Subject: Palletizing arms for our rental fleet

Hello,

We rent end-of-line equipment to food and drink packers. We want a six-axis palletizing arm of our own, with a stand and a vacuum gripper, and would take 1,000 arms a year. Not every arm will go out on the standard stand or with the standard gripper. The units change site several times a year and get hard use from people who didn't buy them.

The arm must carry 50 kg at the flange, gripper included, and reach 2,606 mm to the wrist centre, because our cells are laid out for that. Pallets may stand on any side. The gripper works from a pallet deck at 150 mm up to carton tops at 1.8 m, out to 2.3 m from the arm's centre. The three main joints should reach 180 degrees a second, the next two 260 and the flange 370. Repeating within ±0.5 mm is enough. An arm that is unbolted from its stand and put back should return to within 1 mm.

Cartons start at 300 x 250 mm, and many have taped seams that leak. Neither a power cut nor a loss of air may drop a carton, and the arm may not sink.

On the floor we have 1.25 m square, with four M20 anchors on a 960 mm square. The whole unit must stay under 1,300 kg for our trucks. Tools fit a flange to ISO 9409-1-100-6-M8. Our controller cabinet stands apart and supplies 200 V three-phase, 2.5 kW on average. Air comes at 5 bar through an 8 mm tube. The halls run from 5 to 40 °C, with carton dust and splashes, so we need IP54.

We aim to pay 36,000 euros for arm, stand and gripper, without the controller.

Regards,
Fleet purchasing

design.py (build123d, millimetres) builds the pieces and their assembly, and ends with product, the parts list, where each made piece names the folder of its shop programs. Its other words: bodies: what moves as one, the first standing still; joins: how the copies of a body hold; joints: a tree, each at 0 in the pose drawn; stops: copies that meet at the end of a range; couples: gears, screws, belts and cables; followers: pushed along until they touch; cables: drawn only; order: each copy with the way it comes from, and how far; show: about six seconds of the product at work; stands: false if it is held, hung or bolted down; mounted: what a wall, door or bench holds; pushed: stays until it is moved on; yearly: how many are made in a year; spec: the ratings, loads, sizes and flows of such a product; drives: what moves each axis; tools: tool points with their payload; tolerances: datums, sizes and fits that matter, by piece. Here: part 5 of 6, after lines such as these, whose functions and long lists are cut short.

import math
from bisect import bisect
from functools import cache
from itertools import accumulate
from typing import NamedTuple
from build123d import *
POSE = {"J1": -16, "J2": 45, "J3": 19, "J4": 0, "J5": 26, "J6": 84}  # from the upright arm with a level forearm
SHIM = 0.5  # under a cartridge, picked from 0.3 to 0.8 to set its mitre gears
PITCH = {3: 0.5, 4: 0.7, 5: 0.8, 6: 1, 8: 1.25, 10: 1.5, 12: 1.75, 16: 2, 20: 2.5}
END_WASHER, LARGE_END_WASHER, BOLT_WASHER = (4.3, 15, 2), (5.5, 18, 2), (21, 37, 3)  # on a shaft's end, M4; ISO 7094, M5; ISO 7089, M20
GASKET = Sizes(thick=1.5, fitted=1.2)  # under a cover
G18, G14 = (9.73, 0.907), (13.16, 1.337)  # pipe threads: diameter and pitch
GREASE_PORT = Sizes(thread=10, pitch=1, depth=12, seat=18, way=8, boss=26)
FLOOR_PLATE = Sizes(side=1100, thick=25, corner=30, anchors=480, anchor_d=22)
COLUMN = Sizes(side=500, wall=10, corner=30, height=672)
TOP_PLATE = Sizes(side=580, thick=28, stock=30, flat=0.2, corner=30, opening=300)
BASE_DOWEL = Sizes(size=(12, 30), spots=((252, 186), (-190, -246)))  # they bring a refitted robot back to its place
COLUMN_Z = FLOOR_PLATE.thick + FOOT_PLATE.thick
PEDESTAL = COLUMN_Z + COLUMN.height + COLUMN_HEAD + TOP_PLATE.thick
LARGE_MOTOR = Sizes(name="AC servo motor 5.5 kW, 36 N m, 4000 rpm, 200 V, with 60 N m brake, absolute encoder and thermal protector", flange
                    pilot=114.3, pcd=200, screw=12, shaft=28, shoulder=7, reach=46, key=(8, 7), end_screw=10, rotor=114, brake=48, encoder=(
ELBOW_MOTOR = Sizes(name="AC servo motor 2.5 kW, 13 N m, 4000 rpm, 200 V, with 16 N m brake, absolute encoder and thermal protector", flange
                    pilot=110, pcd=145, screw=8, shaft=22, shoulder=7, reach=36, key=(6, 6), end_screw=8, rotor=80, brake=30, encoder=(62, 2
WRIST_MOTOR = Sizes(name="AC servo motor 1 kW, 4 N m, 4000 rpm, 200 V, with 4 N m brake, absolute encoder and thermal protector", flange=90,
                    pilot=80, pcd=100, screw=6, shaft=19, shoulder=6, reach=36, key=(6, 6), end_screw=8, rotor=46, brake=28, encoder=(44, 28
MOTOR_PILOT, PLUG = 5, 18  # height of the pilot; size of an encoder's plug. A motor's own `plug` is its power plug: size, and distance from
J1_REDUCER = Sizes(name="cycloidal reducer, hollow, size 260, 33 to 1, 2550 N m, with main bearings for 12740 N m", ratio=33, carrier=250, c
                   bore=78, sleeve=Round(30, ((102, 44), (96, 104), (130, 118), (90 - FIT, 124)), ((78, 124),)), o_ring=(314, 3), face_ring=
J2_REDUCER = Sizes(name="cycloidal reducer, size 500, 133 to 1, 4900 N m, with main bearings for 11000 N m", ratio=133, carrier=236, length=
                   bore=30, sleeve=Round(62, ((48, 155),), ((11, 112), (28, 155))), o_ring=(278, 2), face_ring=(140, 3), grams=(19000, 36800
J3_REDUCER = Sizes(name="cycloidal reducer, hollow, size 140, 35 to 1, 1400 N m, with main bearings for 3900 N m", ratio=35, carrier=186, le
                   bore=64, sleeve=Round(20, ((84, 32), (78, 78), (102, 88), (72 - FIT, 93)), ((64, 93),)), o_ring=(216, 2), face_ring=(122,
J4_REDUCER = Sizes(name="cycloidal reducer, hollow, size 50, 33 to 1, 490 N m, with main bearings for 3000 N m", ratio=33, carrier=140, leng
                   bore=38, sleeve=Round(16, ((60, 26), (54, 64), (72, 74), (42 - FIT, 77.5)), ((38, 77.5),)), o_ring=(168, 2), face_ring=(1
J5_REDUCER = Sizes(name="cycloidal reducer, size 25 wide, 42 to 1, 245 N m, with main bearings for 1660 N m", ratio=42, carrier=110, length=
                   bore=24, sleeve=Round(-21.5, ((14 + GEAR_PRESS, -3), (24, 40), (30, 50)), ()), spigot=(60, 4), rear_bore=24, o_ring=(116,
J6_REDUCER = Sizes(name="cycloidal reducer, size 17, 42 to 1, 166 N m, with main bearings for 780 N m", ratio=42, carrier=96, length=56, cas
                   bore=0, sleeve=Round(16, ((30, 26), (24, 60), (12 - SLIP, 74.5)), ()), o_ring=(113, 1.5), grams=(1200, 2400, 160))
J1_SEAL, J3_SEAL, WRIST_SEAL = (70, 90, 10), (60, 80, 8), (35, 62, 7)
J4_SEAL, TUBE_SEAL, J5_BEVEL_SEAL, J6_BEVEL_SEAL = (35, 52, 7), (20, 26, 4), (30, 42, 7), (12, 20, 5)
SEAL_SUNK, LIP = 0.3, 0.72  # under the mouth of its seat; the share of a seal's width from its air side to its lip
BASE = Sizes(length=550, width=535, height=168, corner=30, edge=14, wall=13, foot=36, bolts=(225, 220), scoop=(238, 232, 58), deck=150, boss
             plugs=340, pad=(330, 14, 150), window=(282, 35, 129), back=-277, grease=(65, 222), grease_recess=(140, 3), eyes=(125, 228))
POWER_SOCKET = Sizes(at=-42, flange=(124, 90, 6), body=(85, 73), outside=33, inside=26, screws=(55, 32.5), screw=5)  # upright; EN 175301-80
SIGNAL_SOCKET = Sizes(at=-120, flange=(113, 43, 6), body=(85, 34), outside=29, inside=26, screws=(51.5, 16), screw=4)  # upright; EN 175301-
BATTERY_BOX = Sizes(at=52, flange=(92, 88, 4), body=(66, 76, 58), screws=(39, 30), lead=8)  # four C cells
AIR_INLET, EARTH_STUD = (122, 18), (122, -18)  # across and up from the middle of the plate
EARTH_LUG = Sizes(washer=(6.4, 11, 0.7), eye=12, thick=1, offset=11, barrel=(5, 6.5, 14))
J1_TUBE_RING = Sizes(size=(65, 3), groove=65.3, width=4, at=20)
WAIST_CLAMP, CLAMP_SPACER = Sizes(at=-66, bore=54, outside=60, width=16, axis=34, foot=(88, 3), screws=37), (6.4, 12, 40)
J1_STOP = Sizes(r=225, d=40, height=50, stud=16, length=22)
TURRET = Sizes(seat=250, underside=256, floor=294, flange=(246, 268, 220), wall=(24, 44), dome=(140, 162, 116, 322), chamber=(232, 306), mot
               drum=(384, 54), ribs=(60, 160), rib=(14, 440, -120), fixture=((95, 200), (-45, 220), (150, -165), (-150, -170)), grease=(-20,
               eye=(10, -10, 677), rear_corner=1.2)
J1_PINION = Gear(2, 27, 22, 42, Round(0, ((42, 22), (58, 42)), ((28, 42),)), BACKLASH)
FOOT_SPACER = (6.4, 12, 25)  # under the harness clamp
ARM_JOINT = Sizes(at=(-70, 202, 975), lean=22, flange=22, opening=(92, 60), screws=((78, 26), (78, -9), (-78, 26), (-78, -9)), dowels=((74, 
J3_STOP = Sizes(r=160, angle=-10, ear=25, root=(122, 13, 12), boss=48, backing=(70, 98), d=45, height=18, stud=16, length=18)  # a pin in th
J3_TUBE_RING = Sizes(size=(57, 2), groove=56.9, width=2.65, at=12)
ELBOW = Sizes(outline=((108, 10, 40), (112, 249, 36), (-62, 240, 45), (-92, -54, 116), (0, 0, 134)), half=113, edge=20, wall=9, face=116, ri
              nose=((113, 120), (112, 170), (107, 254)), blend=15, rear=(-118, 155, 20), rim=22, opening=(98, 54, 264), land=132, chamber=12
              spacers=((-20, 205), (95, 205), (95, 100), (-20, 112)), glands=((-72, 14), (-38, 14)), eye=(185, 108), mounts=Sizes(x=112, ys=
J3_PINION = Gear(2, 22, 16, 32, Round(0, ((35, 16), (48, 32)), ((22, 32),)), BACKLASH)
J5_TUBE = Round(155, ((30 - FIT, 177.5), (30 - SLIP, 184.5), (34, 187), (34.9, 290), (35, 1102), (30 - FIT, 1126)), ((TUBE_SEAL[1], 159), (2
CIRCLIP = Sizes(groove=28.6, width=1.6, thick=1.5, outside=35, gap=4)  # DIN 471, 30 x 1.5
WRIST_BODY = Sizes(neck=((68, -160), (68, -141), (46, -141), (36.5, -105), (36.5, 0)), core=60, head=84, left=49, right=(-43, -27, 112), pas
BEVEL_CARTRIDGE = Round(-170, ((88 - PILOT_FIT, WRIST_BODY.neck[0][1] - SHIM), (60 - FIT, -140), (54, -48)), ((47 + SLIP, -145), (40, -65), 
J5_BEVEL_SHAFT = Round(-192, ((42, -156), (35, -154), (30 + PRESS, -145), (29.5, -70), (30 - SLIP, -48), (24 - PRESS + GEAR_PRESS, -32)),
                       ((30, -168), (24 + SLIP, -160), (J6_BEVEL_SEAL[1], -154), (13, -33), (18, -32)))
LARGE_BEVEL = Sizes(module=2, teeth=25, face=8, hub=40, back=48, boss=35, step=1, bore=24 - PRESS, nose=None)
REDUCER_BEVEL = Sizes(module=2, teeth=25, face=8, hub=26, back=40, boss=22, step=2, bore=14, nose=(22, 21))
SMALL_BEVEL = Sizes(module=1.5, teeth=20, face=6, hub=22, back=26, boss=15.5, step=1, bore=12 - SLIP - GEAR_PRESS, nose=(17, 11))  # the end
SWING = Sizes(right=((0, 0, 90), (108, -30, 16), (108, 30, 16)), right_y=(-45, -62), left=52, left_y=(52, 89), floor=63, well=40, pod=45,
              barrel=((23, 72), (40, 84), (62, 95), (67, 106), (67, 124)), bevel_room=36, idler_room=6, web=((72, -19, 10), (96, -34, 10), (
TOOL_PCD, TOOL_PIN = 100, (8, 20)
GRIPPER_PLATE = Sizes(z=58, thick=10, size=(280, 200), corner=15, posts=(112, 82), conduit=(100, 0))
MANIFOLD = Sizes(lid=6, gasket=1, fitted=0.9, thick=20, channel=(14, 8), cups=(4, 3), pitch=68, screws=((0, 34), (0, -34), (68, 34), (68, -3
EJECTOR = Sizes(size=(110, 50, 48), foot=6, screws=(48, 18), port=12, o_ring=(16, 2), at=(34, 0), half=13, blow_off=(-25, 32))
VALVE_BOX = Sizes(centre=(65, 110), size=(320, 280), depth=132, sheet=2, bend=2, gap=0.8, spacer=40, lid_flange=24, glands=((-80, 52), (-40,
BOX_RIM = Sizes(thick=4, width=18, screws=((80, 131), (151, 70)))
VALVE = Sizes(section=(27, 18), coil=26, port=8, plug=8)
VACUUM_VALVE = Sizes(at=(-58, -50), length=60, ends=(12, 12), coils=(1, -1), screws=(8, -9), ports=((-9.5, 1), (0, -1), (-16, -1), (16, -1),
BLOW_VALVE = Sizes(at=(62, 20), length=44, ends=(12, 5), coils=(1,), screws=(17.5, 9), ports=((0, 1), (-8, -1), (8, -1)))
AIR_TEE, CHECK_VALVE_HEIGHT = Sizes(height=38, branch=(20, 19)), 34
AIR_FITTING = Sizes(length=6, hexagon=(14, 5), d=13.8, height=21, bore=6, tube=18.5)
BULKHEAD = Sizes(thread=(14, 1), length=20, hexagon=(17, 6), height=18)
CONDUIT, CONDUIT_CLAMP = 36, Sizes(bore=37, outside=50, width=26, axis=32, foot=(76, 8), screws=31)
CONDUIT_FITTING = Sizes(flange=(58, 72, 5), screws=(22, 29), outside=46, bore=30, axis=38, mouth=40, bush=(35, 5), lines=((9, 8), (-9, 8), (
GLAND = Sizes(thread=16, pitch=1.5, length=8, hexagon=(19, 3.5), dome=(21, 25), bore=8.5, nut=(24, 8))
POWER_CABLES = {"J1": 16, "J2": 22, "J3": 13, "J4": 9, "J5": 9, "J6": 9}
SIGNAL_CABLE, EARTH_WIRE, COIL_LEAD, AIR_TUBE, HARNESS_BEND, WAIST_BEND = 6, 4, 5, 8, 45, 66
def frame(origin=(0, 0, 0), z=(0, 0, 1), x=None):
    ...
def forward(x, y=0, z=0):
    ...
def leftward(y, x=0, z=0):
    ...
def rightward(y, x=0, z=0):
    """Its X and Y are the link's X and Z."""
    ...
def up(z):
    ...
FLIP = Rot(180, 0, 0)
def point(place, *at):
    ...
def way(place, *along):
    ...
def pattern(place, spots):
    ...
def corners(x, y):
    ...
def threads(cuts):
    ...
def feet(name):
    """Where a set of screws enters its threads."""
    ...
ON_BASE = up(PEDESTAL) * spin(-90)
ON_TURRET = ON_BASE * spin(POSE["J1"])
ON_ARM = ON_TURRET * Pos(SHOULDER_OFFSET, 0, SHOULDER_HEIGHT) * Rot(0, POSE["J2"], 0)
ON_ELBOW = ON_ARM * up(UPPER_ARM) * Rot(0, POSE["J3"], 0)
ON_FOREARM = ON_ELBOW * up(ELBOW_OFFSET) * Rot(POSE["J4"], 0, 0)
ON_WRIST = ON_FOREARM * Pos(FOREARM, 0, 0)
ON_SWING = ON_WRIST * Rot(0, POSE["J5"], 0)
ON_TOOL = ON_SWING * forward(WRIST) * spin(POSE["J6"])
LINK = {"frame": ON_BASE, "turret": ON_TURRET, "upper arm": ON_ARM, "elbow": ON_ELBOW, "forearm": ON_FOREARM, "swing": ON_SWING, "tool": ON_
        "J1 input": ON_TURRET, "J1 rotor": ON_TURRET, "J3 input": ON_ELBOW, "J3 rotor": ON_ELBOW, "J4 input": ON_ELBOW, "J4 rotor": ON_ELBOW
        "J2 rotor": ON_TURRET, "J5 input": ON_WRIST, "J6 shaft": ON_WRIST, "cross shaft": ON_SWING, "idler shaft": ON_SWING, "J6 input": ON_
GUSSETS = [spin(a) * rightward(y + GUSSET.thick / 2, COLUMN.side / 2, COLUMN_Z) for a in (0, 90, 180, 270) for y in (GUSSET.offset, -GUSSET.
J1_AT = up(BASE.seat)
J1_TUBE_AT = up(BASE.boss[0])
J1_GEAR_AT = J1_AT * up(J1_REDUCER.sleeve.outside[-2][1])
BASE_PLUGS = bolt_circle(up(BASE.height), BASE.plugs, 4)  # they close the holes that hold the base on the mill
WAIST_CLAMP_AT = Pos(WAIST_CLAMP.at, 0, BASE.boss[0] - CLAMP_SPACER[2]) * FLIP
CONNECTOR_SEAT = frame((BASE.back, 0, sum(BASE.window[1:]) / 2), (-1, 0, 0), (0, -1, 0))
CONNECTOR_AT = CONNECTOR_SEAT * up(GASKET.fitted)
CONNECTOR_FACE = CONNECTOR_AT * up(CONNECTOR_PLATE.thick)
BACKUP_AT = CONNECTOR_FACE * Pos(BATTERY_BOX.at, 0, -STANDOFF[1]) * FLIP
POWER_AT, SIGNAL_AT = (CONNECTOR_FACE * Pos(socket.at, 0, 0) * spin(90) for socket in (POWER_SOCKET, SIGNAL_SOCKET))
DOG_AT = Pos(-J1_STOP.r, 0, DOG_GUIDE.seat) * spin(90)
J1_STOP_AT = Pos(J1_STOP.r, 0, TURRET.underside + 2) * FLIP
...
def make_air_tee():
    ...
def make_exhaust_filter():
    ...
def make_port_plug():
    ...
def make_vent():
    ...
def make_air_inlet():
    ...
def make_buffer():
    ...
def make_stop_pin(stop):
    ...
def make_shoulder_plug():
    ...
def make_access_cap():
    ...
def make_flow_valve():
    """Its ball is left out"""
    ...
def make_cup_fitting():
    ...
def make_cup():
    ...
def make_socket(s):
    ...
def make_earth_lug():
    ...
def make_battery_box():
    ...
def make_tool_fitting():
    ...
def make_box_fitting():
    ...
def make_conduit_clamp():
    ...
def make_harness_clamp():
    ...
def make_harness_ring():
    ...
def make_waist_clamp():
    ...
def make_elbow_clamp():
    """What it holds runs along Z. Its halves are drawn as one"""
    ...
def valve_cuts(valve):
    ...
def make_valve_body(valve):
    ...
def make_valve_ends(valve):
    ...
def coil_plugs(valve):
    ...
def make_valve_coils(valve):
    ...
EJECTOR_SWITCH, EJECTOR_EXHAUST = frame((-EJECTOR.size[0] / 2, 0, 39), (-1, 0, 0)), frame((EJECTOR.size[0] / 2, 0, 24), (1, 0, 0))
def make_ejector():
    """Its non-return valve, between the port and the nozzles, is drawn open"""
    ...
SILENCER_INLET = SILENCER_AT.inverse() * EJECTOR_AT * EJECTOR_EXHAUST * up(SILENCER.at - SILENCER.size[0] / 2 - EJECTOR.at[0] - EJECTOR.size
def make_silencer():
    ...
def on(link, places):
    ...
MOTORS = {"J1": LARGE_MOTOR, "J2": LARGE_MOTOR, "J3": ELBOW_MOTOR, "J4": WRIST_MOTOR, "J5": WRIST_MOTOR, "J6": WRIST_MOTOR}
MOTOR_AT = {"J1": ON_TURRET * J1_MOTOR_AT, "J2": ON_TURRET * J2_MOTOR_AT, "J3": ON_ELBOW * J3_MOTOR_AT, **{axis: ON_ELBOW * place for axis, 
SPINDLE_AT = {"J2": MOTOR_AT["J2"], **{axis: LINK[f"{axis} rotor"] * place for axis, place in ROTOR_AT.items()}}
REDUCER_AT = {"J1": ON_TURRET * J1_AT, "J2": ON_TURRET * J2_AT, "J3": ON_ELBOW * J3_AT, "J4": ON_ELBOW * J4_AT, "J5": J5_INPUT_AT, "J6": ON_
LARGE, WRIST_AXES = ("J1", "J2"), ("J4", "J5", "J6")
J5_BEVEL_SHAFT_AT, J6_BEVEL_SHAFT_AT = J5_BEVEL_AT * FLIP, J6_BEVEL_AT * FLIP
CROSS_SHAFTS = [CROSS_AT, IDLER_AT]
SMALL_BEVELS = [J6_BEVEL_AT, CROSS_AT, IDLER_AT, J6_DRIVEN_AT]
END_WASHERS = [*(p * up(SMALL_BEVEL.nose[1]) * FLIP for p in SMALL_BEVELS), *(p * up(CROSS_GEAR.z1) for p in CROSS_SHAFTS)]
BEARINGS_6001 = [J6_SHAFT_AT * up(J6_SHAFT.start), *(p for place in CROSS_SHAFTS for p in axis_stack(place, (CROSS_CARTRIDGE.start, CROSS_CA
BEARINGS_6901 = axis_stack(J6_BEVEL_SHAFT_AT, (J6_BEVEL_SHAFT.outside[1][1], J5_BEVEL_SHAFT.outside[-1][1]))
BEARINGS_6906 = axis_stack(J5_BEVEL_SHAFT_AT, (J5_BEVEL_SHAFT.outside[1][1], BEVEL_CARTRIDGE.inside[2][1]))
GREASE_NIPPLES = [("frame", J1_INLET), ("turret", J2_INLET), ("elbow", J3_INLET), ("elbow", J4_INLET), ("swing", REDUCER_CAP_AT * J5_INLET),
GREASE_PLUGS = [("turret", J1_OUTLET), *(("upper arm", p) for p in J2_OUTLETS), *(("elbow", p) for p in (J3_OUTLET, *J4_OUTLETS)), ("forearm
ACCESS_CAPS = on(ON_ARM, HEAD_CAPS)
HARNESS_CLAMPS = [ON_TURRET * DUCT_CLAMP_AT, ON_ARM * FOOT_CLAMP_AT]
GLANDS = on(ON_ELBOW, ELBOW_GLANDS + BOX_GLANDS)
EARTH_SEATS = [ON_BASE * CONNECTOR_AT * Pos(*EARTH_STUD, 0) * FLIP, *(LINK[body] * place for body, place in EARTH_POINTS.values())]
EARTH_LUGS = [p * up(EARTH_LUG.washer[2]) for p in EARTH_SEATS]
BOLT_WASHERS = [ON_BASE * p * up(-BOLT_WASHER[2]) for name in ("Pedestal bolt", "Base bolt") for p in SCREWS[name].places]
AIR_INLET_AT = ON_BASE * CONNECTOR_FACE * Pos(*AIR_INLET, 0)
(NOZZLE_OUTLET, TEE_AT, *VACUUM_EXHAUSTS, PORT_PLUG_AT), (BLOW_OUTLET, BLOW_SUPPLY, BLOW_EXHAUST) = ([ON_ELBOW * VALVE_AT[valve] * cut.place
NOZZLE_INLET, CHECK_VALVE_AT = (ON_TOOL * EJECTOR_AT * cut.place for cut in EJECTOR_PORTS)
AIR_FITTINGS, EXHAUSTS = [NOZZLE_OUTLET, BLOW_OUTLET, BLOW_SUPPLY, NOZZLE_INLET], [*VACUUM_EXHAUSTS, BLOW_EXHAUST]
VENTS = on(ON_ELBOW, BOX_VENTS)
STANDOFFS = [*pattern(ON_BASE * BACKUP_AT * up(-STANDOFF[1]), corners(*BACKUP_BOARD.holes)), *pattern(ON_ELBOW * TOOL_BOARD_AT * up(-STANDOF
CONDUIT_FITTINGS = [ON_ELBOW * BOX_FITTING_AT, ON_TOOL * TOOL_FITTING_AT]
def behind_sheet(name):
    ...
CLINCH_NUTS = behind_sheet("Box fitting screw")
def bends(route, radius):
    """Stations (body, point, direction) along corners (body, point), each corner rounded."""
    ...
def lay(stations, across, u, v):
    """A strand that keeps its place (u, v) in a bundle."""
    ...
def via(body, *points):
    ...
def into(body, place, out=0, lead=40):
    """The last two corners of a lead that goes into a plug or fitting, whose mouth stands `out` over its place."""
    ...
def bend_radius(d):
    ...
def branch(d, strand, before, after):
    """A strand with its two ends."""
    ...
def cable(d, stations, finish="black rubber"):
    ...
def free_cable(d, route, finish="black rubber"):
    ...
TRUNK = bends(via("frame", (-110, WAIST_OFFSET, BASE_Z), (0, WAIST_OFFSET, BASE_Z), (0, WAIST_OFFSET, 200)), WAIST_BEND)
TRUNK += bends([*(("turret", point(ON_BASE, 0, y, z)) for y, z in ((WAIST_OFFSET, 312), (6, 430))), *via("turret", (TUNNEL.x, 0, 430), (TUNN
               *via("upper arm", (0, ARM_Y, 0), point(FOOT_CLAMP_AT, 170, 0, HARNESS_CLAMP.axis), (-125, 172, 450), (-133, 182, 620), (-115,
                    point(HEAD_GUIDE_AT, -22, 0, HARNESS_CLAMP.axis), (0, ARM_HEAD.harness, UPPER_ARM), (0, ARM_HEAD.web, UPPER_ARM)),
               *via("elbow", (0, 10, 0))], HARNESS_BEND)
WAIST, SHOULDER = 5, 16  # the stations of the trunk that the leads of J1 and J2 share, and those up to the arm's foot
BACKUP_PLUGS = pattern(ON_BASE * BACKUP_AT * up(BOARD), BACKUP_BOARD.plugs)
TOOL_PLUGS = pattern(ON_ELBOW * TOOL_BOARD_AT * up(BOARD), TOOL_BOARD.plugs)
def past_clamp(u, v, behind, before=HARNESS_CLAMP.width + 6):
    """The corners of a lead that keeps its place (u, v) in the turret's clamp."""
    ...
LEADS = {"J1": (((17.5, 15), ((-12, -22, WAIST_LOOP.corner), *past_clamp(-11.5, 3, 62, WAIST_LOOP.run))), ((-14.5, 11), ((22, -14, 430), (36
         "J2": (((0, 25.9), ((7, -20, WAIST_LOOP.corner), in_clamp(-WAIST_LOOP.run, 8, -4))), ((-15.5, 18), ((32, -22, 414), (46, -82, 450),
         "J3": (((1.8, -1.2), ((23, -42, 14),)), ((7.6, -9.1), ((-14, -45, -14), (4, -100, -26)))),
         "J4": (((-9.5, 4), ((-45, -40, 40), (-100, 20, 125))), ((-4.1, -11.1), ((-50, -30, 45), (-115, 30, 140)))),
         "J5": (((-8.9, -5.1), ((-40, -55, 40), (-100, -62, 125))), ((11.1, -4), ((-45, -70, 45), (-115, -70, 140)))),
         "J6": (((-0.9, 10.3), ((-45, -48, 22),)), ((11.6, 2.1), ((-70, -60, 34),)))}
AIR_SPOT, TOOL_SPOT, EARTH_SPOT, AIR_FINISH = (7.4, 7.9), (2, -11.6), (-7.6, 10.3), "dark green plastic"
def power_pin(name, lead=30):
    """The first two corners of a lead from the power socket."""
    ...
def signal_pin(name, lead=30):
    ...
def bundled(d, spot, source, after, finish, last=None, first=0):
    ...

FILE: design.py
def motor_leads():
    for axis, leads in LEADS.items():
        body, power = "turret" if axis in LARGE else "elbow", POWER_CABLES[axis]
        kinds = (power, power_pin(axis, max(30, 2.2 * power)), MOTORS[axis].plug[0], "black rubber"), (SIGNAL_CABLE, signal_pin(axis), PLUG, "grey rubber")
        for (d, source, mouth, finish), (spot, tail), seat in zip(kinds, leads, plug_places(MOTORS[axis])):
            yield bundled(d, spot, source, via(body, *tail) + into(body, MOTOR_AT[axis] * seat, mouth, bend_radius(d) + max(22 - d, 1)), finish, WAIST if axis in LARGE else None)


def tool_line(d, spot, source, elbow_gland, box_gland, inside, finish):
    """From the base through the elbow's front wall and a free loop into the valve box."""
    wall = GLAND.dome[1]
    to_gland = branch(d, lay(TRUNK, Vector(0, 0, 1), *spot), source, into("elbow", elbow_gland * FLIP, GLAND.length, 70))
    loop = bends([*into("elbow", elbow_gland, wall, 200)[::-1], *into("elbow", box_gland, wall, 120)], 80)
    return cable(d, to_gland + loop + bends([*into("elbow", box_gland * FLIP, GLAND.length, 45)[::-1], *inside], bend_radius(d)), finish)


FITTING_MOUTH = frame((CONDUIT_FITTING.mouth, 0, CONDUIT_FITTING.axis), (1, 0, 0))
CLAMP_AXES = [ON_FOREARM * p * frame((0, 0, CONDUIT_CLAMP.axis), (1, 0, 0)) for p in CONDUIT_CLAMPS]


def held(body, place, sense=1):
    return body, place.position, way(place) * sense


def flowing(body, before, points, after):
    """Stations on a smooth curve between two stations."""
    row = [before[1], *(point(LINK[body], *p) for p in points), after[1]]
    return [(body, at, ((at - a).normalized() + (b - at).normalized()).normalized()) for a, at, b in zip(row, row[1:], row[2:])]


def conduit_way():
    start, end = held("elbow", CONDUIT_FITTINGS[0] * FITTING_MOUTH * up(-20)), held("tool", CONDUIT_FITTINGS[1] * up(20), -1)
    first, second = (held("forearm", p) for p in CLAMP_AXES)
    over = ((30, -178, 294), (-100, -122, 298), (-162, -5, 300), (-138, 112, 300), (-40, 196, 300), (111, 228, 300), (292, 204, 298), (457, 120, 290))
    return [start, *flowing("elbow", start, over, first), first, *flowing("forearm", first, ((760, -52, 122), (900, -28, 134), (1020, 36, 152)), second), second,
            *flowing("forearm", second, ((1255, 104, 190), (1378, 62, 160), (1448, 14, 84)), end), end]


def conduit_line(number, source, sink, finish):
    """From the valve box through the conduit to the gripper."""
    (box, tool), (offset, d) = CONDUIT_FITTINGS, CONDUIT_FITTING.lines[number]
    ends = [held("elbow", box * Pos(0, offset, z)) for z in (-6, 8)], held("tool", tool * Pos(0, offset, -GRIPPER_PLATE.thick), -1)
    return cable(d, branch(d, [*ends[0], *conduit_way(), ends[1]], source, sink), finish)


def earth_wires():
    """From the power socket to the connector plate, and on from lug to lug: base, turret, upper arm, elbow."""
    d, finish = EARTH_WIRE, "green plastic"
    plate_lug, base, turret, arm, elbow = (into(body, lug * Pos(0, EARTH_LUG.offset, 0), EARTH_LUG.barrel[2] - 6, 34) for body, lug in zip(("frame", *(body for body, _ in EARTH_POINTS.values())), EARTH_LUGS))
    yield free_cable(d, power_pin("earth", 50) + via("frame", (-200, -60, 70)) + plate_lug, finish)
    yield free_cable(d, plate_lug[::-1] + via("frame", (-120, -90, 60)) + base, finish)
    yield bundled(d, EARTH_SPOT, base[::-1] + via("frame", (-70, -70, 30), (-150, -50, 26)), via("turret", (44, -30, 345), (42, -80, 404), (60, -128, 370), *past_clamp(-7, -11, 30)) + turret, finish, WAIST)
    yield bundled(d, EARTH_SPOT, turret[::-1] + via("turret", *past_clamp(-3, -15.5, 40)[::-1], (54, -98, 352), (48, -24, 352)), arm, finish, SHOULDER, WAIST)
    yield bundled(d, EARTH_SPOT, arm[::-1], via("elbow", (16, -20, 30), (16, 20, 64), (12, 20, 128)) + elbow, finish, first=SHOULDER)


def in_box(*points):
    return via("elbow", *(point(BOX_AT, *p) for p in points))


def all_cables():
    top, on_ejector = AIR_FITTING.height, ON_TOOL * EJECTOR_AT
    yield from motor_leads()
    yield tool_line(SIGNAL_CABLE, TOOL_SPOT, signal_pin("tool"), GLANDS[1], GLANDS[3], into("elbow", TOOL_PLUGS[0], 8, 50), "black rubber")
    yield tool_line(AIR_TUBE, AIR_SPOT, into("frame", AIR_INLET_AT * FLIP, BULKHEAD.length, 40)[::-1], GLANDS[0], GLANDS[2], in_box((50, -128, 24)) + into("elbow", TEE_AT, AIR_TEE.height, 28), AIR_FINISH)
    yield free_cable(AIR_TUBE, into("elbow", TEE_AT * TEE_BRANCH, AIR_TEE.branch[1], 20)[::-1] + into("elbow", BLOW_SUPPLY, top, 69), AIR_FINISH)
    yield cable(CONDUIT, conduit_way(), "black plastic")
    yield conduit_line(0, into("elbow", NOZZLE_OUTLET, top, 28)[::-1] + in_box((-62, 12, 92), (60, 66, 92)), via("tool", (40, 48, 96), (-80, 58, 124)) + into("tool", NOZZLE_INLET, top, 40), AIR_FINISH)
    yield conduit_line(1, into("elbow", BLOW_OUTLET, top, 28)[::-1], via("tool", (66, 86, 112)) + into("tool", CHECK_VALVE_AT, CHECK_VALVE_HEIGHT, 39), AIR_FINISH)
    yield conduit_line(2, into("elbow", TOOL_PLUGS[1], 8, 30)[::-1], via("tool", (40, -30, 84), (-55, -48, 100)) + into("tool", on_ejector * EJECTOR_SWITCH, 8, 30), "black rubber")
    coils = [ON_ELBOW * VALVE_AT[valve] * place for valve in VALVES for place in coil_plugs(valve)[::-1]]
    for header, coil, past in zip(TOOL_PLUGS[2:], coils, (((-151, 30, 24),), ((35, -22, 50),), ((100, 30, 62), (147, 47, 62)))):
        yield free_cable(COIL_LEAD, into("elbow", header, 8, 26)[::-1] + in_box(*past) + into("elbow", coil, VALVE.plug, 17.5))
    yield free_cable(16, [("tool", point(on_ejector * EJECTOR_EXHAUST, 0, 0, 12)), ("tool", point(ON_TOOL * SILENCER_AT * SILENCER_INLET, 0, 0, 12))])
    yield free_cable(3, [*into("frame", ON_BASE * CONNECTOR_AT * Pos(BATTERY_BOX.at, 0, 0) * FLIP, 2, 4)[::-1], *via("frame", (BASE.back + 6, -BATTERY_BOX.at, 46), (BASE.back + 40, -BATTERY_BOX.at, 46)), *into("frame", BACKUP_PLUGS[1], 8, 20)], "red plastic")
    yield free_cable(4, into("frame", BACKUP_PLUGS[0], 8, 30)[::-1] + via("frame", (-215, -20, 128), (-215, 80, 128)) + signal_pin("backup", 25)[::-1], "grey rubber")
    yield free_cable(AIR_TUBE, into("frame", ON_BASE * J1_GREASE_LINE[0], top, 54)[::-1] + into("frame", ON_BASE * J1_GREASE_LINE[1], top, 33), "white plastic")
    yield from earth_wires()


def screws(name):
    s = SCREWS[name]
    return [LINK[s.body] * p * make_screw(s.d, s.length) for p in s.places]


def motor_parts(make, axes, places=MOTOR_AT):
    return [places[axis] * make(MOTORS[axis]) for axis in axes]


def motor_seals(axes):
    return [face_seal(MOTOR_AT[axis], motor_o_ring(MOTORS[axis])) for axis in axes]


def face_seal(place, size):
    return place * o_ring_place(size[1]) * make_o_ring(*size)


def on_gasket(seat):
    return seat * up(GASKET.fitted)


def key_in(shaft, key, d):
    return shaft * key_place(key, d) * make_key(key.width, key.length, key.square)


def pinion_at(axis, z=0):
    return LINK[f"{axis} rotor"] * PINION_AT[axis] * up(z)


if __name__ == "__main__":
    assembly = Compound(children=[
        ON_BASE * up(-PEDESTAL) * make_floor_plate(),  # Floor plate-1
        ON_BASE * up(FLOOR_PLATE.thick - PEDESTAL) * make_foot_plate(),  # Foot plate-1
        up(COLUMN_Z) * make_column(),  # Column-1
        up(COLUMN_Z + COLUMN.height) * make_column_head(),  # Column head-1
        *[p * make_gusset() for p in GUSSETS],  # Gusset
        ON_BASE * up(-TOP_PLATE.thick) * make_top_plate(),  # Top plate-1
        *[p * make_dowel(*BASE_DOWEL.size) for p in pattern(ON_BASE * up(-BASE_DOWEL.size[1] / 2), BASE_DOWEL.spots)],  # Base dowel
        *[p * make_washer(*BOLT_WASHER) for p in BOLT_WASHERS],  # Bolt washer
        ON_BASE * make_base(),  # Base-1
        *[p * make_screw_plug() for p in on(ON_BASE, BASE_PLUGS) + on(ON_TURRET, TURRET_PLUGS) + on(ON_ELBOW, ELBOW_MOUNTS)],  # Blanking plug
        ON_BASE * J1_TUBE_AT * make_j1_cable_tube(),  # J1 cable tube-1
        ON_BASE * J1_TUBE_AT * up(J1_TUBE_RING.at) * make_o_ring(*J1_TUBE_RING.size),  # J1 tube O-ring-1
        *[p * make_washer(*CLAMP_SPACER) for p in on(ON_BASE, feet("Waist clamp screw")) + on(ON_TURRET, feet("Turret clamp screw"))],  # Clamp spacer
        *[ON_BASE * p * make_push_in_fitting(GREASE_PORT.thread) for p in J1_GREASE_LINE],  # Grease fitting
        ON_BASE * DOG_AT * make_dog(),  # Dog-1
        ON_BASE * DOG_AT * make_dog_guide(),  # Dog guide-1
        ON_BASE * WAIST_CLAMP_AT * make_waist_clamp(),  # Waist clamp-1
        ON_BASE * CONNECTOR_SEAT * make_connector_gasket(),  # Connector gasket-1
        ON_BASE * CONNECTOR_AT * make_connector_plate(),  # Connector plate-1
        ON_BASE * POWER_AT * make_socket(POWER_SOCKET),  # Power socket-1
        ON_BASE * SIGNAL_AT * make_socket(SIGNAL_SOCKET),  # Signal socket-1
        ON_BASE * CONNECTOR_FACE * Pos(BATTERY_BOX.at, 0, 0) * make_battery_box(),  # Battery box-1
        AIR_INLET_AT * make_air_inlet(),  # Air inlet-1
        ON_BASE * CONNECTOR_FACE * Pos(*EARTH_STUD, 0) * make_washer(6.4, 12, 1.6),  # Earth washer-1
        *[p * make_washer(*EARTH_LUG.washer) for p in EARTH_SEATS],  # Earth lock washer
        *[p * make_earth_lug() for p in EARTH_LUGS],  # Earth lug
        EARTH_LUGS[0] * up(EARTH_LUG.thick) * make_nut(6, 10, 5.2),  # Earth nut-1
        ON_BASE * BACKUP_AT * make_backup_board(),  # Backup board-1
        *[p * make_standoff() for p in STANDOFFS],  # Standoff
        ON_TURRET * make_turret(),  # Turret-1
        ON_TURRET * up(TURRET.chamber[1] + J1_SEAL[2]) * FLIP * make_seal(*J1_SEAL),  # J1 seal-1
        ON_TURRET * J1_GEAR_AT * make_j1_centre_gear(),  # J1 centre gear-1
        pinion_at("J1") * make_j1_pinion(),  # J1 pinion-1
        pinion_at("J1", J1_PINION.z1) * make_large_pinion_cap(),  # Large pinion cap-1
        ON_TURRET * rightward(TURRET.wall[0]) * make_shoulder_gasket(),  # Shoulder gasket-1
        ON_TURRET * HOOD_STRIP_AT * make_shoulder_strip(),  # Shoulder strip-1
        ON_TURRET * HOOD_AT * make_shoulder_cover(),  # Shoulder cover-1
        ON_TURRET * DUCT_AT * make_duct_plate(),  # Duct plate-1
        ON_TURRET * DUCT_SLEEVE_AT * make_duct_sleeve(),  # Duct sleeve-1
        ON_TURRET * V_RING_AT * make_v_ring(),  # V-ring-1
        *[p * make_harness_clamp() for p in HARNESS_CLAMPS],  # Harness clamp
        ON_TURRET * TURRET_CLAMP_AT * make_harness_ring(),  # Turret clamp-1
        ON_ARM * HEAD_GUIDE_AT * make_harness_ring(),  # Harness guide-1
        *[ON_ARM * p * make_washer(*FOOT_SPACER) for p in feet("Foot clamp screw")],  # Foot clamp spacer
        ON_TURRET * DUCT_FACE * make_duct_gasket(),  # Duct gasket-1
        ON_TURRET * on_gasket(DUCT_FACE) * make_duct_cover(),  # Duct cover-1
        *[ON_TURRET * p * make_buffer() for p in BUFFERS],  # Buffer
        ON_TURRET * J1_STOP_AT * make_stop_pin(J1_STOP),  # J1 stop pin-1
        ON_ARM * J3_STOP_AT * make_stop_pin(J3_STOP),  # J3 stop pin-1
        ON_ELBOW * ELBOW_STOP_AT * make_stop_pin(J3_STOP),  # J3 stop pin-2
        *[p * make_access_cap() for p in ACCESS_CAPS],  # Access cap
        ON_TURRET * HOOD_CAP_AT * make_shoulder_plug(),  # Shoulder plug-1
        ON_ARM * make_upper_arm(),  # Upper arm-1
        ON_ARM * FOOT_COVER_SEAT * make_foot_gasket(),  # Foot gasket-1
        ON_ARM * on_gasket(FOOT_COVER_SEAT) * make_foot_cover(),  # Foot cover-1
        *[ON_ARM * p * make_dowel(*ARM_JOINT.dowel) for p in pattern(ARM_JOINT_AT * up(-ARM_JOINT.dowel[1] / 2), ARM_JOINT.dowels)],  # Arm dowel
        ON_ARM * make_arm_head(),  # Arm head-1
        ON_ARM * J3_TUBE_AT * make_j3_cable_tube(),  # J3 cable tube-1
        ON_ARM * J3_TUBE_AT * up(J3_TUBE_RING.at) * make_o_ring(*J3_TUBE_RING.size),  # J3 tube O-ring-1
        ON_ARM * ARM_COVER_SEAT * make_arm_gasket(),  # Arm gasket-1
        ON_ARM * on_gasket(ARM_COVER_SEAT) * make_arm_cover(),  # Arm cover-1
        ON_ELBOW * make_elbow_housing(),  # Elbow housing-1
        ON_ELBOW * ELBOW_CLAMP_AT * make_elbow_clamp(),  # Elbow clamp-1
        ON_ELBOW * leftward(ELBOW.j3_chamber[1] - J3_SEAL[2]) * make_seal(*J3_SEAL),  # J3 seal-1
        ON_ELBOW * J3_GEAR_AT * make_j3_centre_gear(),  # J3 centre gear-1
        pinion_at("J3") * make_j3_pinion(),  # J3 pinion-1
        ON_ELBOW * J4_GEAR_AT * make_j4_centre_gear(),  # J4 centre gear-1
        pinion_at("J4") * make_j4_pinion(),  # J4 pinion-1
        J5_GEAR_AT * make_j5_gear(),  # J5 gear-1
        pinion_at("J5") * make_j5_pinion(),  # J5 pinion-1
        J6_GEAR_AT * make_j6_gear(),  # J6 gear-1
        pinion_at("J6") * make_j6_pinion(),  # J6 pinion-1
        pinion_at("J3", J3_PINION.z1) * make_elbow_pinion_cap(),  # Elbow pinion cap-1
        *[pinion_at(axis, PINIONS[axis][0].z1) * make_wrist_pinion_cap() for axis in WRIST_AXES],  # Wrist pinion cap
        ON_ELBOW * MOTOR_PLATE_AT * make_motor_plate(),  # Motor plate-1
        ON_ELBOW * REAR_COVER_SEAT * make_rear_gasket(),  # Rear gasket-1
        ON_ELBOW * on_gasket(REAR_COVER_SEAT) * make_rear_cover(),  # Rear cover-1
        ON_ELBOW * J3_COVER_SEAT * make_j3_motor_gasket(),  # J3 motor gasket-1
        ON_ELBOW * on_gasket(J3_COVER_SEAT) * make_j3_motor_cover(),  # J3 motor cover-1
        ON_FOREARM * make_forearm(),  # Forearm-1
        ON_FOREARM * J4_SEAL_AT * make_seal(*J4_SEAL),  # J4 seal-1
        J5_SHAFT_AT * make_j5_drive_tube(),  # J5 drive tube-1
        J5_SHAFT_AT * make_steady_bush(),  # Steady bush-1
        J5_SHAFT_AT * up(J5_TUBE.inside[0][1]) * FLIP * make_seal(*TUBE_SEAL),  # Tube seal-1

        J5_SHAFT_AT * up(CIRCLIP_X - CIRCLIP.thick) * make_circlip(),  # Circlip-1
        J6_SHAFT_AT * make_j6_drive_shaft(),  # J6 drive shaft-1
        ON_WRIST * make_wrist_body(),  # Wrist body-1
        ON_WRIST * rightward(WRIST_BODY.left - SEAL_SUNK) * make_seal(*WRIST_SEAL),  # Wrist seal-1
        ON_WRIST * forward(0) * make_bevel_cartridge(),  # Bevel cartridge-1
        ON_WRIST * forward(WRIST_BODY.neck[0][1] - SHIM) * make_bevel_shim(),  # Bevel shim-1
        J5_BEVEL_SHAFT_AT * make_j5_bevel_shaft(),  # J5 bevel shaft-1
        J6_BEVEL_SHAFT_AT * make_j6_bevel_shaft(),  # J6 bevel shaft-1
        ON_WRIST * forward(BEVEL_CARTRIDGE.inside[1][1]) * make_seal(*J5_BEVEL_SEAL),  # J5 bevel seal-1
        J5_BEVEL_SHAFT_AT * up(J5_BEVEL_SHAFT.inside[2][1] - J6_BEVEL_SEAL[2]) * make_seal(*J6_BEVEL_SEAL),  # J6 bevel seal-1
        J5_BEVEL_AT * make_large_bevel(),  # Large bevel gear-1
        J5_BEVEL_AT * SET_SCREW_AT * make_set_screw(),  # Set screw-1
        J5_DRIVEN_AT * make_reducer_bevel(),  # Reducer bevel gear-1
        *[p * make_small_bevel() for p in SMALL_BEVELS],  # Small bevel gear
        *[p * make_washer(*END_WASHER) for p in END_WASHERS],  # End washer
        J5_DRIVEN_AT * up(REDUCER_BEVEL.nose[1]) * FLIP * make_washer(*LARGE_END_WASHER),  # Large end washer-1
        ON_SWING * make_swing_housing(),  # Swing housing-1
        ON_SWING * REDUCER_CAP_AT * make_reducer_cap(),  # Reducer cap-1
        *[ON_SWING * p * make_cross_cartridge() for p in CARTRIDGES],  # Cross cartridge
        *[ON_SWING * p * up(SWING.floor) * make_cross_shim() for p in CARTRIDGES],  # Cross shim
        *[p * make_cross_shaft() for p in CROSS_SHAFTS],  # Cross shaft
        *[p * make_cross_spacer() for p in CROSS_SHAFTS],  # Cross spacer
        *[p * make_cross_gear() for p in CROSS_SHAFTS],  # Cross gear
        ON_SWING * WRIST_COVER_SEAT * make_wrist_gasket(),  # Wrist gasket-1
        ON_SWING * on_gasket(WRIST_COVER_SEAT) * make_wrist_cover(),  # Wrist cover-1
        ON_TOOL * make_tool_flange(),  # Tool flange-1
        ON_TOOL * TOOL_PIN_AT * up(-TOOL_PIN[1] / 2) * make_dowel(*TOOL_PIN),  # Tool pin-1
        ON_TOOL * make_adapter(),  # Adapter-1
        ON_TOOL * GRIPPER_AT * make_gripper_plate(),  # Gripper plate-1
        *[ON_TOOL * p * make_post() for p in pattern(POSTS_AT, corners(*GRIPPER_PLATE.posts))],  # Post
        ON_TOOL * LID_AT * make_manifold_lid(),  # Manifold lid-1
        ON_TOOL * LID_AT * up(MANIFOLD.lid) * make_manifold_gasket(),  # Manifold gasket-1
        ON_TOOL * SUCTION_AT * make_suction_plate(),  # Suction plate-1
        *[ON_TOOL * p * make_flow_valve() for p in FLOW_VALVES],  # Flow valve
        *[ON_TOOL * p * make_cup_fitting() for p in CUPS],  # Cup fitting
        *[ON_TOOL * p * make_cup() for p in CUPS],  # Suction cup
        ON_TOOL * EJECTOR_AT * make_ejector(),  # Ejector-1
        face_seal(ON_TOOL * EJECTOR_AT * FLIP, EJECTOR.o_ring),  # Ejector O-ring-1
        ON_TOOL * SILENCER_AT * make_silencer(),  # Silencer-1
        *[ON_ELBOW * p * make_box_spacer() for p in pattern(rightward(-ELBOW.face), ELBOW.spacers)],  # Box spacer
        ON_ELBOW * BOX_AT * make_valve_box(),  # Valve box-1
        *[ON_ELBOW * p * make_box_end() for p in BOX_ENDS],  # Box end
        ON_ELBOW * BOX_RIM_AT * make_box_rim(),  # Box rim-1
        ON_ELBOW * BOX_RIM_AT * up(BOX_RIM.thick) * make_box_gasket(),  # Box gasket-1
        ON_ELBOW * BOX_LID_AT * make_box_lid(),  # Box lid-1
        *[p * make_clinch_nut() for p in CLINCH_NUTS],  # Clinch nut
        ON_ELBOW * VALVE_AT[VACUUM_VALVE] * make_valve_body(VACUUM_VALVE),  # Valve body-1
        ON_ELBOW * VALVE_AT[VACUUM_VALVE] * make_valve_ends(VACUUM_VALVE),  # Valve ends-1
        ON_ELBOW * VALVE_AT[VACUUM_VALVE] * make_valve_coils(VACUUM_VALVE),  # Valve coil-1
        ON_ELBOW * VALVE_AT[BLOW_VALVE] * make_valve_body(BLOW_VALVE),  # Blow valve body-1
        ON_ELBOW * VALVE_AT[BLOW_VALVE] * make_valve_ends(BLOW_VALVE),  # Blow valve ends-1
        ON_ELBOW * VALVE_AT[BLOW_VALVE] * make_valve_coils(BLOW_VALVE),  # Blow valve coil-1
        *[p * make_nut(3, 5.5, 2.4) for p in behind_sheet("Valve screw")],  # Valve nut
        *[p * make_push_in_fitting(G18[0]) for p in AIR_FITTINGS],  # Air fitting
        TEE_AT * make_air_tee(),  # Air tee-1
        PORT_PLUG_AT * make_port_plug(),  # Port plug-1
        *[p * make_exhaust_filter() for p in EXHAUSTS],  # Exhaust filter
        CHECK_VALVE_AT * make_check_valve(),  # Check valve-1
        *[p * make_vent() for p in VENTS],  # Box vent
        ON_ELBOW * TOOL_BOARD_AT * make_tool_board(),  # Tool board-1
        *[p * make_gland() for p in GLANDS],  # Gland
        *[p * up(-VALVE_BOX.sheet) * FLIP * make_nut(GLAND.thread, *GLAND.nut) for p in GLANDS[2:] + VENTS],  # Gland nut
        CONDUIT_FITTINGS[0] * make_box_fitting(),  # Box fitting-1
        CONDUIT_FITTINGS[1] * make_tool_fitting(),  # Tool fitting-1
        ON_FOREARM * BRACKET_AT * make_conduit_bracket(),  # Conduit bracket-1
        *[ON_FOREARM * p * make_conduit_clamp() for p in CONDUIT_CLAMPS],  # Conduit clamp
        *motor_parts(make_motor_housing, LARGE),  # Large motor housing
        *motor_parts(make_motor_stator, LARGE),  # Large motor stator
        *motor_parts(make_motor_brake, LARGE),  # Large motor brake
        *motor_parts(make_motor_encoder, LARGE),  # Large motor encoder
        *motor_parts(make_motor_rotor, LARGE, SPINDLE_AT),  # Large motor rotor
        *motor_seals(LARGE),  # Large motor O-ring
        *motor_parts(make_motor_housing, ["J3"]),  # Elbow motor housing
        *motor_parts(make_motor_stator, ["J3"]),  # Elbow motor stator
        *motor_parts(make_motor_brake, ["J3"]),  # Elbow motor brake
        *motor_parts(make_motor_encoder, ["J3"]),  # Elbow motor encoder
        *motor_parts(make_motor_rotor, ["J3"], SPINDLE_AT),  # Elbow motor rotor
        *motor_seals(["J3"]),  # Elbow motor O-ring
        *motor_parts(make_motor_housing, WRIST_AXES),  # Wrist motor housing
        *motor_parts(make_motor_stator, WRIST_AXES),  # Wrist motor stator
        *motor_parts(make_motor_brake, WRIST_AXES),  # Wrist motor brake
        *motor_parts(make_motor_encoder, WRIST_AXES),  # Wrist motor encoder
        *motor_parts(make_motor_rotor, WRIST_AXES, SPINDLE_AT),  # Wrist motor rotor
        *motor_seals(WRIST_AXES),  # Wrist motor O-ring
        REDUCER_AT["J1"] * make_reducer_case("J1"),  # J1 reducer case-1
        ON_BASE * J1_AT * make_reducer_carrier("J1"),  # J1 reducer carrier-1
        REDUCER_AT["J1"] * make_reducer_input("J1"),  # J1 reducer input-1
        face_seal(REDUCER_AT["J1"] * case_face(J1_REDUCER), J1_REDUCER.o_ring),  # J1 O-ring-1
        face_seal(REDUCER_AT["J1"] * FLIP, J1_REDUCER.face_ring),  # J1 carrier O-ring-1
        REDUCER_AT["J2"] * make_reducer_case("J2"),  # J2 reducer case-1
        ON_ARM * J2_CARRIER_AT * make_reducer_carrier("J2"),  # J2 reducer carrier-1
        ON_TURRET * J2_INPUT_AT * make_reducer_input("J2"),  # J2 reducer input-1
        face_seal(REDUCER_AT["J2"] * case_face(J2_REDUCER), J2_REDUCER.o_ring),  # J2 O-ring-1
        face_seal(REDUCER_AT["J2"] * FLIP, J2_REDUCER.face_ring),  # J2 carrier O-ring-1
        REDUCER_AT["J3"] * make_reducer_case("J3"),  # J3 reducer case-1
        ON_ARM * J3_CARRIER_AT * make_reducer_carrier("J3"),  # J3 reducer carrier-1
        REDUCER_AT["J3"] * make_reducer_input("J3"),  # J3 reducer input-1
        face_seal(REDUCER_AT["J3"] * case_face(J3_REDUCER), J3_REDUCER.o_ring),  # J3 O-ring-1
        face_seal(REDUCER_AT["J3"] * FLIP, J3_REDUCER.face_ring),  # J3 carrier O-ring-1
        REDUCER_AT["J4"] * make_reducer_case("J4"),  # J4 reducer case-1
        ON_FOREARM * J4_CARRIER_AT * make_reducer_carrier("J4"),  # J4 reducer carrier-1
        REDUCER_AT["J4"] * make_reducer_input("J4"),  # J4 reducer input-1
        face_seal(REDUCER_AT["J4"] * case_face(J4_REDUCER), J4_REDUCER.o_ring),  # J4 O-ring-1
        face_seal(REDUCER_AT["J4"] * FLIP, J4_REDUCER.face_ring),  # J4 carrier O-ring-1
        ON_SWING * J5_CARRIER_AT * make_reducer_case("J5"),  # J5 reducer case-1
        REDUCER_AT["J5"] * make_reducer_carrier("J5"),  # J5 reducer carrier-1
        REDUCER_AT["J5"] * make_reducer_input("J5"),  # J5 reducer input-1
        face_seal(REDUCER_AT["J5"] * case_face(J5_REDUCER), J5_REDUCER.o_ring),  # J5 O-ring-1
        face_seal(REDUCER_AT["J5"] * FLIP, J5_REDUCER.face_ring),  # J5 carrier O-ring-1
        REDUCER_AT["J6"] * make_reducer_case("J6"),  # J6 reducer case-1
        ON_TOOL * J6_CARRIER_AT * make_reducer_carrier("J6"),  # J6 reducer carrier-1
        REDUCER_AT["J6"] * make_reducer_input("J6"),  # J6 reducer input-1
        face_seal(REDUCER_AT["J6"] * case_face(J6_REDUCER), J6_REDUCER.o_ring),  # J6 O-ring-1
        *[p * make_bearing_ring("6001", outer=False) for p in BEARINGS_6001],  # Bearing 6001 inner ring
        *[p * make_bearing_ring("6001", outer=True) for p in BEARINGS_6001],  # Bearing 6001 outer ring
        *[p * make_bearing_ring("6901", outer=False) for p in BEARINGS_6901],  # Bearing 6901 inner ring
        *[p * make_bearing_ring("6901", outer=True) for p in BEARINGS_6901],  # Bearing 6901 outer ring
        *[p * make_bearing_ring("6906", outer=False) for p in BEARINGS_6906],  # Bearing 6906 inner ring
        *[p * make_bearing_ring("6906", outer=True) for p in BEARINGS_6906],  # Bearing 6906 outer ring
        *[p * make_bearing_ring("6806", outer=False) for p in [ON_ELBOW * J4_BEARING_AT]],  # Bearing 6806 inner ring
        *[p * make_bearing_ring("6806", outer=True) for p in [ON_ELBOW * J4_BEARING_AT]],  # Bearing 6806 outer ring
        ON_WRIST * leftward(WRIST_BODY.bearing) * make_bearing_ring("6907", outer=False),  # Bearing 6907 inner ring-1
        ON_WRIST * leftward(WRIST_BODY.bearing) * make_bearing_ring("6907", outer=True),  # Bearing 6907 outer ring-1
        key_in(J5_SHAFT_AT, J5_KEYS[0], 30),  # J5 gear key-1
        key_in(J5_BEVEL_SHAFT_AT, BEVEL_KEY, LARGE_BEVEL.bore),  # J5 gear key-2
        key_in(J5_SHAFT_AT, J5_KEYS[1], 30),  # J5 coupling key-1
        key_in(J5_DRIVEN_AT, REDUCER_BEVEL_KEY, REDUCER_BEVEL.bore),  # Reducer bevel key-1
        key_in(J6_SHAFT_AT, J6_KEYS[0], J6_KEY_SEATS[0]),  # J6 gear key-1
        key_in(J6_SHAFT_AT, J6_KEYS[1], J6_KEY_SEATS[1]),  # J6 coupling key-1
        *[key_in(p, MITRE_KEY, SMALL_BEVEL.bore) for p in SMALL_BEVELS],  # Mitre key
        *[key_in(p, CROSS_KEY, SMALL_BEVEL.bore) for p in CROSS_SHAFTS],  # Cross gear key
        *[LINK[body] * p * make_grease_nipple() for body, p in GREASE_NIPPLES],  # Grease nipple
        *[LINK[body] * p * make_screw_plug() for body, p in GREASE_PLUGS],  # Grease plug
        *screws("Pedestal bolt"),  # Pedestal bolt
        *screws("Base bolt"),  # Base bolt
        *screws("J1 carrier screw"),  # J1 carrier screw
        *screws("J1 tube screw"),  # J1 tube screw
        *screws("Waist clamp screw"),  # Waist clamp screw
        *screws("Connector plate screw"),  # Connector plate screw
        *screws("Power socket screw"),  # Power socket screw
        *screws("Signal socket screw"),  # Signal socket screw
        *screws("Dog guide screw"),  # Dog guide screw
        *screws("Battery box screw"),  # Battery box screw
        *screws("Earth screw"),  # Earth screw
        *screws("Base earth screw"),  # Base earth screw
        *screws("Turret earth screw"),  # Turret earth screw
        *screws("Arm earth screw"),  # Arm earth screw
        *screws("Elbow earth screw"),  # Elbow earth screw
        *screws("Backup board screw"),  # Backup board screw
        *screws("J1 case screw"),  # J1 case screw
        *screws("J1 gear screw"),  # J1 gear screw
        *screws("J1 motor screw"),  # J1 motor screw
        *screws("J2 motor screw"),  # J2 motor screw
        *screws("J2 input screw"),  # J2 input screw
        *screws("J2 case screw"),  # J2 case screw
        *screws("Shoulder cover screw"),  # Shoulder cover screw
        *screws("Duct plate screw"),  # Duct plate screw
        *screws("Duct sleeve screw"),  # Duct sleeve screw
        *screws("Harness clamp screw"),  # Harness clamp screw
        *screws("Turret clamp screw"),  # Turret clamp screw
        *screws("Duct cover screw"),  # Duct cover screw
        *screws("J2 carrier screw"),  # J2 carrier screw
        *screws("Arm joint screw"),  # Arm joint screw
        *screws("Foot clamp screw"),  # Foot clamp screw
        *screws("Foot cover screw"),  # Foot cover screw
        *screws("Head guide screw"),  # Head guide screw
        *screws("Elbow clamp screw"),  # Elbow clamp screw
        *screws("J3 carrier screw"),  # J3 carrier screw
        *screws("J3 tube screw"),  # J3 tube screw
        *screws("Arm cover screw"),  # Arm cover screw
        *screws("J3 case screw"),  # J3 case screw
        *screws("J3 gear screw"),  # J3 gear screw
        *screws("J3 motor screw"),  # J3 motor screw
        *screws("J3 cover screw"),  # J3 cover screw
        *screws("J4 case screw"),  # J4 case screw
        *screws("J4 gear screw"),  # J4 gear screw
        *screws("Motor plate screw"),  # Motor plate screw
        *screws("Wrist motor screw"),  # Wrist motor screw
        *screws("Rear cover screw"),  # Rear cover screw
        *screws("Valve box screw"),  # Valve box screw
        *screws("Box lid screw"),  # Box lid screw
        *screws("Valve screw"),  # Valve screw
        *screws("Tool board screw"),  # Tool board screw
        *screws("Box fitting screw"),  # Box fitting screw
        *screws("J4 carrier screw"),  # J4 carrier screw
        *screws("Wrist flange screw"),  # Wrist flange screw
        *screws("Bevel cartridge screw"),  # Bevel cartridge screw
        *screws("J5 carrier screw"),  # J5 carrier screw
        *screws("Bracket screw"),  # Bracket screw
        *screws("Conduit clamp screw"),  # Conduit clamp screw
        *screws("J5 case screw"),  # J5 case screw
        *screws("Reducer cap screw"),  # Reducer cap screw
        *screws("Cross cartridge screw"),  # Cross cartridge screw
        *screws("Cross gear screw"),  # Cross gear screw
        *screws("Idler gear screw"),  # Idler gear screw
        *screws("Cross mitre screw"),  # Cross mitre screw
        *screws("Idler mitre screw"),  # Idler mitre screw
        *screws("J6 mitre screw"),  # J6 mitre screw
        *screws("J6 input screw"),  # J6 input screw
        *screws("J5 input screw"),  # J5 input screw
        *screws("Wrist cover screw"),  # Wrist cover screw
        *screws("J6 case screw"),  # J6 case screw
        *screws("Flange screw"),  # Flange screw
        *screws("Adapter screw"),  # Adapter screw
        *screws("Gripper plate screw"),  # Gripper plate screw
        *screws("Post top screw"),  # Post top screw
        *screws("Post foot screw"),  # Post foot screw
        *screws("Manifold screw"),  # Manifold screw
        *screws("Ejector screw"),  # Ejector screw
        *screws("Silencer screw"),  # Silencer screw
        *screws("Tool fitting screw"),  # Tool fitting screw
        *screws("J1 pinion screw"),  # J1 pinion screw
        *screws("J3 pinion screw"),  # J3 pinion screw
        *screws("J4 pinion screw"),  # J4 pinion screw
        *screws("J5 pinion screw"),  # J5 pinion screw
        *screws("J6 pinion screw"),  # J6 pinion screw
    ])


# ================================================================ the product
def copies(name, *numbers):
    """Copies by their numbers, or all screws of a set."""
    return [f"{name}-{k}" for k in numbers or range(1, len(SCREWS[name].places) + 1)]


def ones(*names):
    return [f"{name}-1" for name in names]


def first(name, count):
    return copies(name, *range(1, count + 1))


def made(material, finish, *names):
    return {name: {"folder": name.lower().replace(" ", "_"), "material": material, "finish": finish} for name in names}


def bought(name, material, finish, grams, **more):
    return {"bought": name, "material": material, "finish": finish, "grams": grams, **more}


def o_ring(size):
    return {"bought": "ORING %gx%g" % size}


def male(d, pitch, length):
    return [{"male": True, "d": d, "pitch": pitch, "from": [0, 0, 0], "to": [0, 0, -length]}]


MOTOR_COPY = {"J1": ("Large motor", 1), "J2": ("Large motor", 2), "J3": ("Elbow motor", 1), "J4": ("Wrist motor", 1), "J5": ("Wrist motor", 2), "J6": ("Wrist motor", 3)}
PINION_CAP = {"J1": "Large pinion cap-1", "J3": "Elbow pinion cap-1", **dict(zip(WRIST_AXES, first("Wrist pinion cap", 3)))}


def of_motor(axis, *parts):
    name, number = MOTOR_COPY[axis]
    return [f"{name} {part}-{number}" for part in parts or ("housing", "stator", "brake", "encoder", "O-ring")]


def motor_pieces(name, motor):
    shares = (("housing", "aluminium", "black paint", 0.2), ("stator", "electrical steel and copper", "copper", 0.42), ("brake", "steel", "black paint", 0.14), ("encoder", "PBT", "red plastic", 0.02))
    return {**{f"{name} {part}": bought(motor.name, material, finish, round(share * motor.grams)) for part, material, finish, share in shares},
            f"{name} rotor": bought(motor.name, "steel", "bright steel", round(0.22 * motor.grams), threads=threads(rotor_cuts(motor))), f"{name} O-ring": o_ring(motor_o_ring(motor))}


def reducer_pieces(axis):
    reducer, *cuts = reducer_cuts(axis)
    looks = (("case", "yellow paint" if axis in ("J2", "J3") else "black paint"), ("carrier", "bright steel"), ("input", "bright steel"))
    return {**{f"{axis} reducer {part}": bought(reducer.name, "steel", finish, grams, threads=threads(holes)) for (part, finish), grams, holes in zip(looks, reducer.grams, cuts)},
            f"{axis} O-ring": o_ring(reducer.o_ring), **({f"{axis} carrier O-ring": o_ring(reducer.face_ring)} if hasattr(reducer, "face_ring") else {})}


def mitre_gear(bevel, grams, **more):
    return bought(f"mitre gear, module {bevel.module}, {bevel.teeth} teeth, bore ground to {bevel.bore:g}, with keyway, case-hardened", "case-hardened steel", "blackened steel", grams, **more)


def seal(size, grams):
    return bought("rotary shaft seal %g x %g x %g, type A, nbr" % size, "rubber", "black rubber", grams)


def stop_pin(stop, grams):
    return bought(f"stopper bolt {stop.d} x {stop.height} with stud M{stop.stud}, urethane-sleeved", "steel", "blackened steel", grams, threads=male(stop.stud, PITCH[stop.stud], stop.length))


def parallel_key(key, grams):
    return bought(f"parallel key DIN6885 {'B' if key.square else 'A'} {key.width} x {key.width} x {key.length}, steel C45", "steel C45", "bright steel", grams)


def valve_pieces(name, valve, kind, grams):
    title, (body, ends, coils) = f"pneumatic solenoid valve {kind}", grams
    return {f"{name} body": bought(title, "aluminium", "aluminium", body, threads=threads(valve_cuts(valve))), f"{name} ends": bought(title, "pa6", "black plastic", ends),
            f"{name} coil": bought(title, "pa6 over copper", "black plastic", coils)}


CUP_NAME = "bellows suction cup 60 mm, 1.5 folds, silicone, G1/4 male, 95 N"
PIECES = {
    **made("mild steel S235", "black paint", "Floor plate", "Foot plate", "Column", "Column head", "Gusset", "Top plate", "Connector plate"),
    **made("cast iron", "black paint", "Base"),
    **made("ductile iron", "yellow paint", "Turret", "Upper arm", "Arm head", "Wrist body"),
    **made("aluminium A356", "yellow paint", "Shoulder cover", "Duct cover", "Arm cover", "Elbow housing", "Rear cover", "J3 motor cover", "Forearm", "Swing housing", "Wrist cover"),
    **made("aluminium 5052-H32", "yellow paint", "Duct plate", "Foot cover"),
    **made("mild steel S235", "yellow paint", "Conduit bracket"),
    **made("steel DC01", "#e6e1d2 paint", "Valve box", "Box end", "Box lid"), **made("mild steel S235", "#e6e1d2 paint", "Box rim"),
    **made("case-hardening steel 16MnCr5", "bright steel", "J1 centre gear", "J3 centre gear", "J4 centre gear", "J5 gear", "J6 gear", "Cross gear", "J1 pinion", "J3 pinion", "J4 pinion", "J5 pinion", "J6 pinion"),
    **made("alloy steel 42CrMo4", "bright steel", "J5 drive tube", "J6 drive shaft", "J5 bevel shaft", "J6 bevel shaft", "Cross shaft"),
    **made("alloy steel 42CrMo4", "blackened steel", "Large pinion cap", "Elbow pinion cap", "Wrist pinion cap"),
    **made("steel C45", "bright steel", "J1 cable tube", "J3 cable tube", "Bevel cartridge", "Cross cartridge", "Cross spacer"),
    **made("steel C45", "blackened steel", "Tool flange"),
    **made("aluminium 6061-T6", "aluminium", "Motor plate", "Gripper plate", "Post", "Manifold lid", "Suction plate", "Box spacer"),
    **made("aluminium 6061-T6", "black anodised aluminium", "Reducer cap", "Adapter"),
    **made("acetal (POM)", "black plastic", "Duct sleeve"),
    **made("rubber NBR", "black rubber", "Connector gasket", "Duct gasket", "Foot gasket", "Arm gasket", "Rear gasket", "J3 motor gasket", "Wrist gasket", "Manifold gasket", "Box gasket"),
    **made("foam", "black rubber", "Shoulder gasket", "Shoulder strip"),
    **made("FR4", "green", "Backup board", "Tool board"),
    **made("alloy steel 42CrMo4", "blackened steel", "Dog"), **made("steel C45", "blackened steel", "Dog guide"),
    **made("stainless steel 304", "stainless steel", "Bevel shim", "Cross shim"),
    **motor_pieces("Large motor", LARGE_MOTOR), **motor_pieces("Elbow motor", ELBOW_MOTOR), **motor_pieces("Wrist motor", WRIST_MOTOR),
    **{name: piece for axis in POSE for name, piece in reducer_pieces(axis).items()},
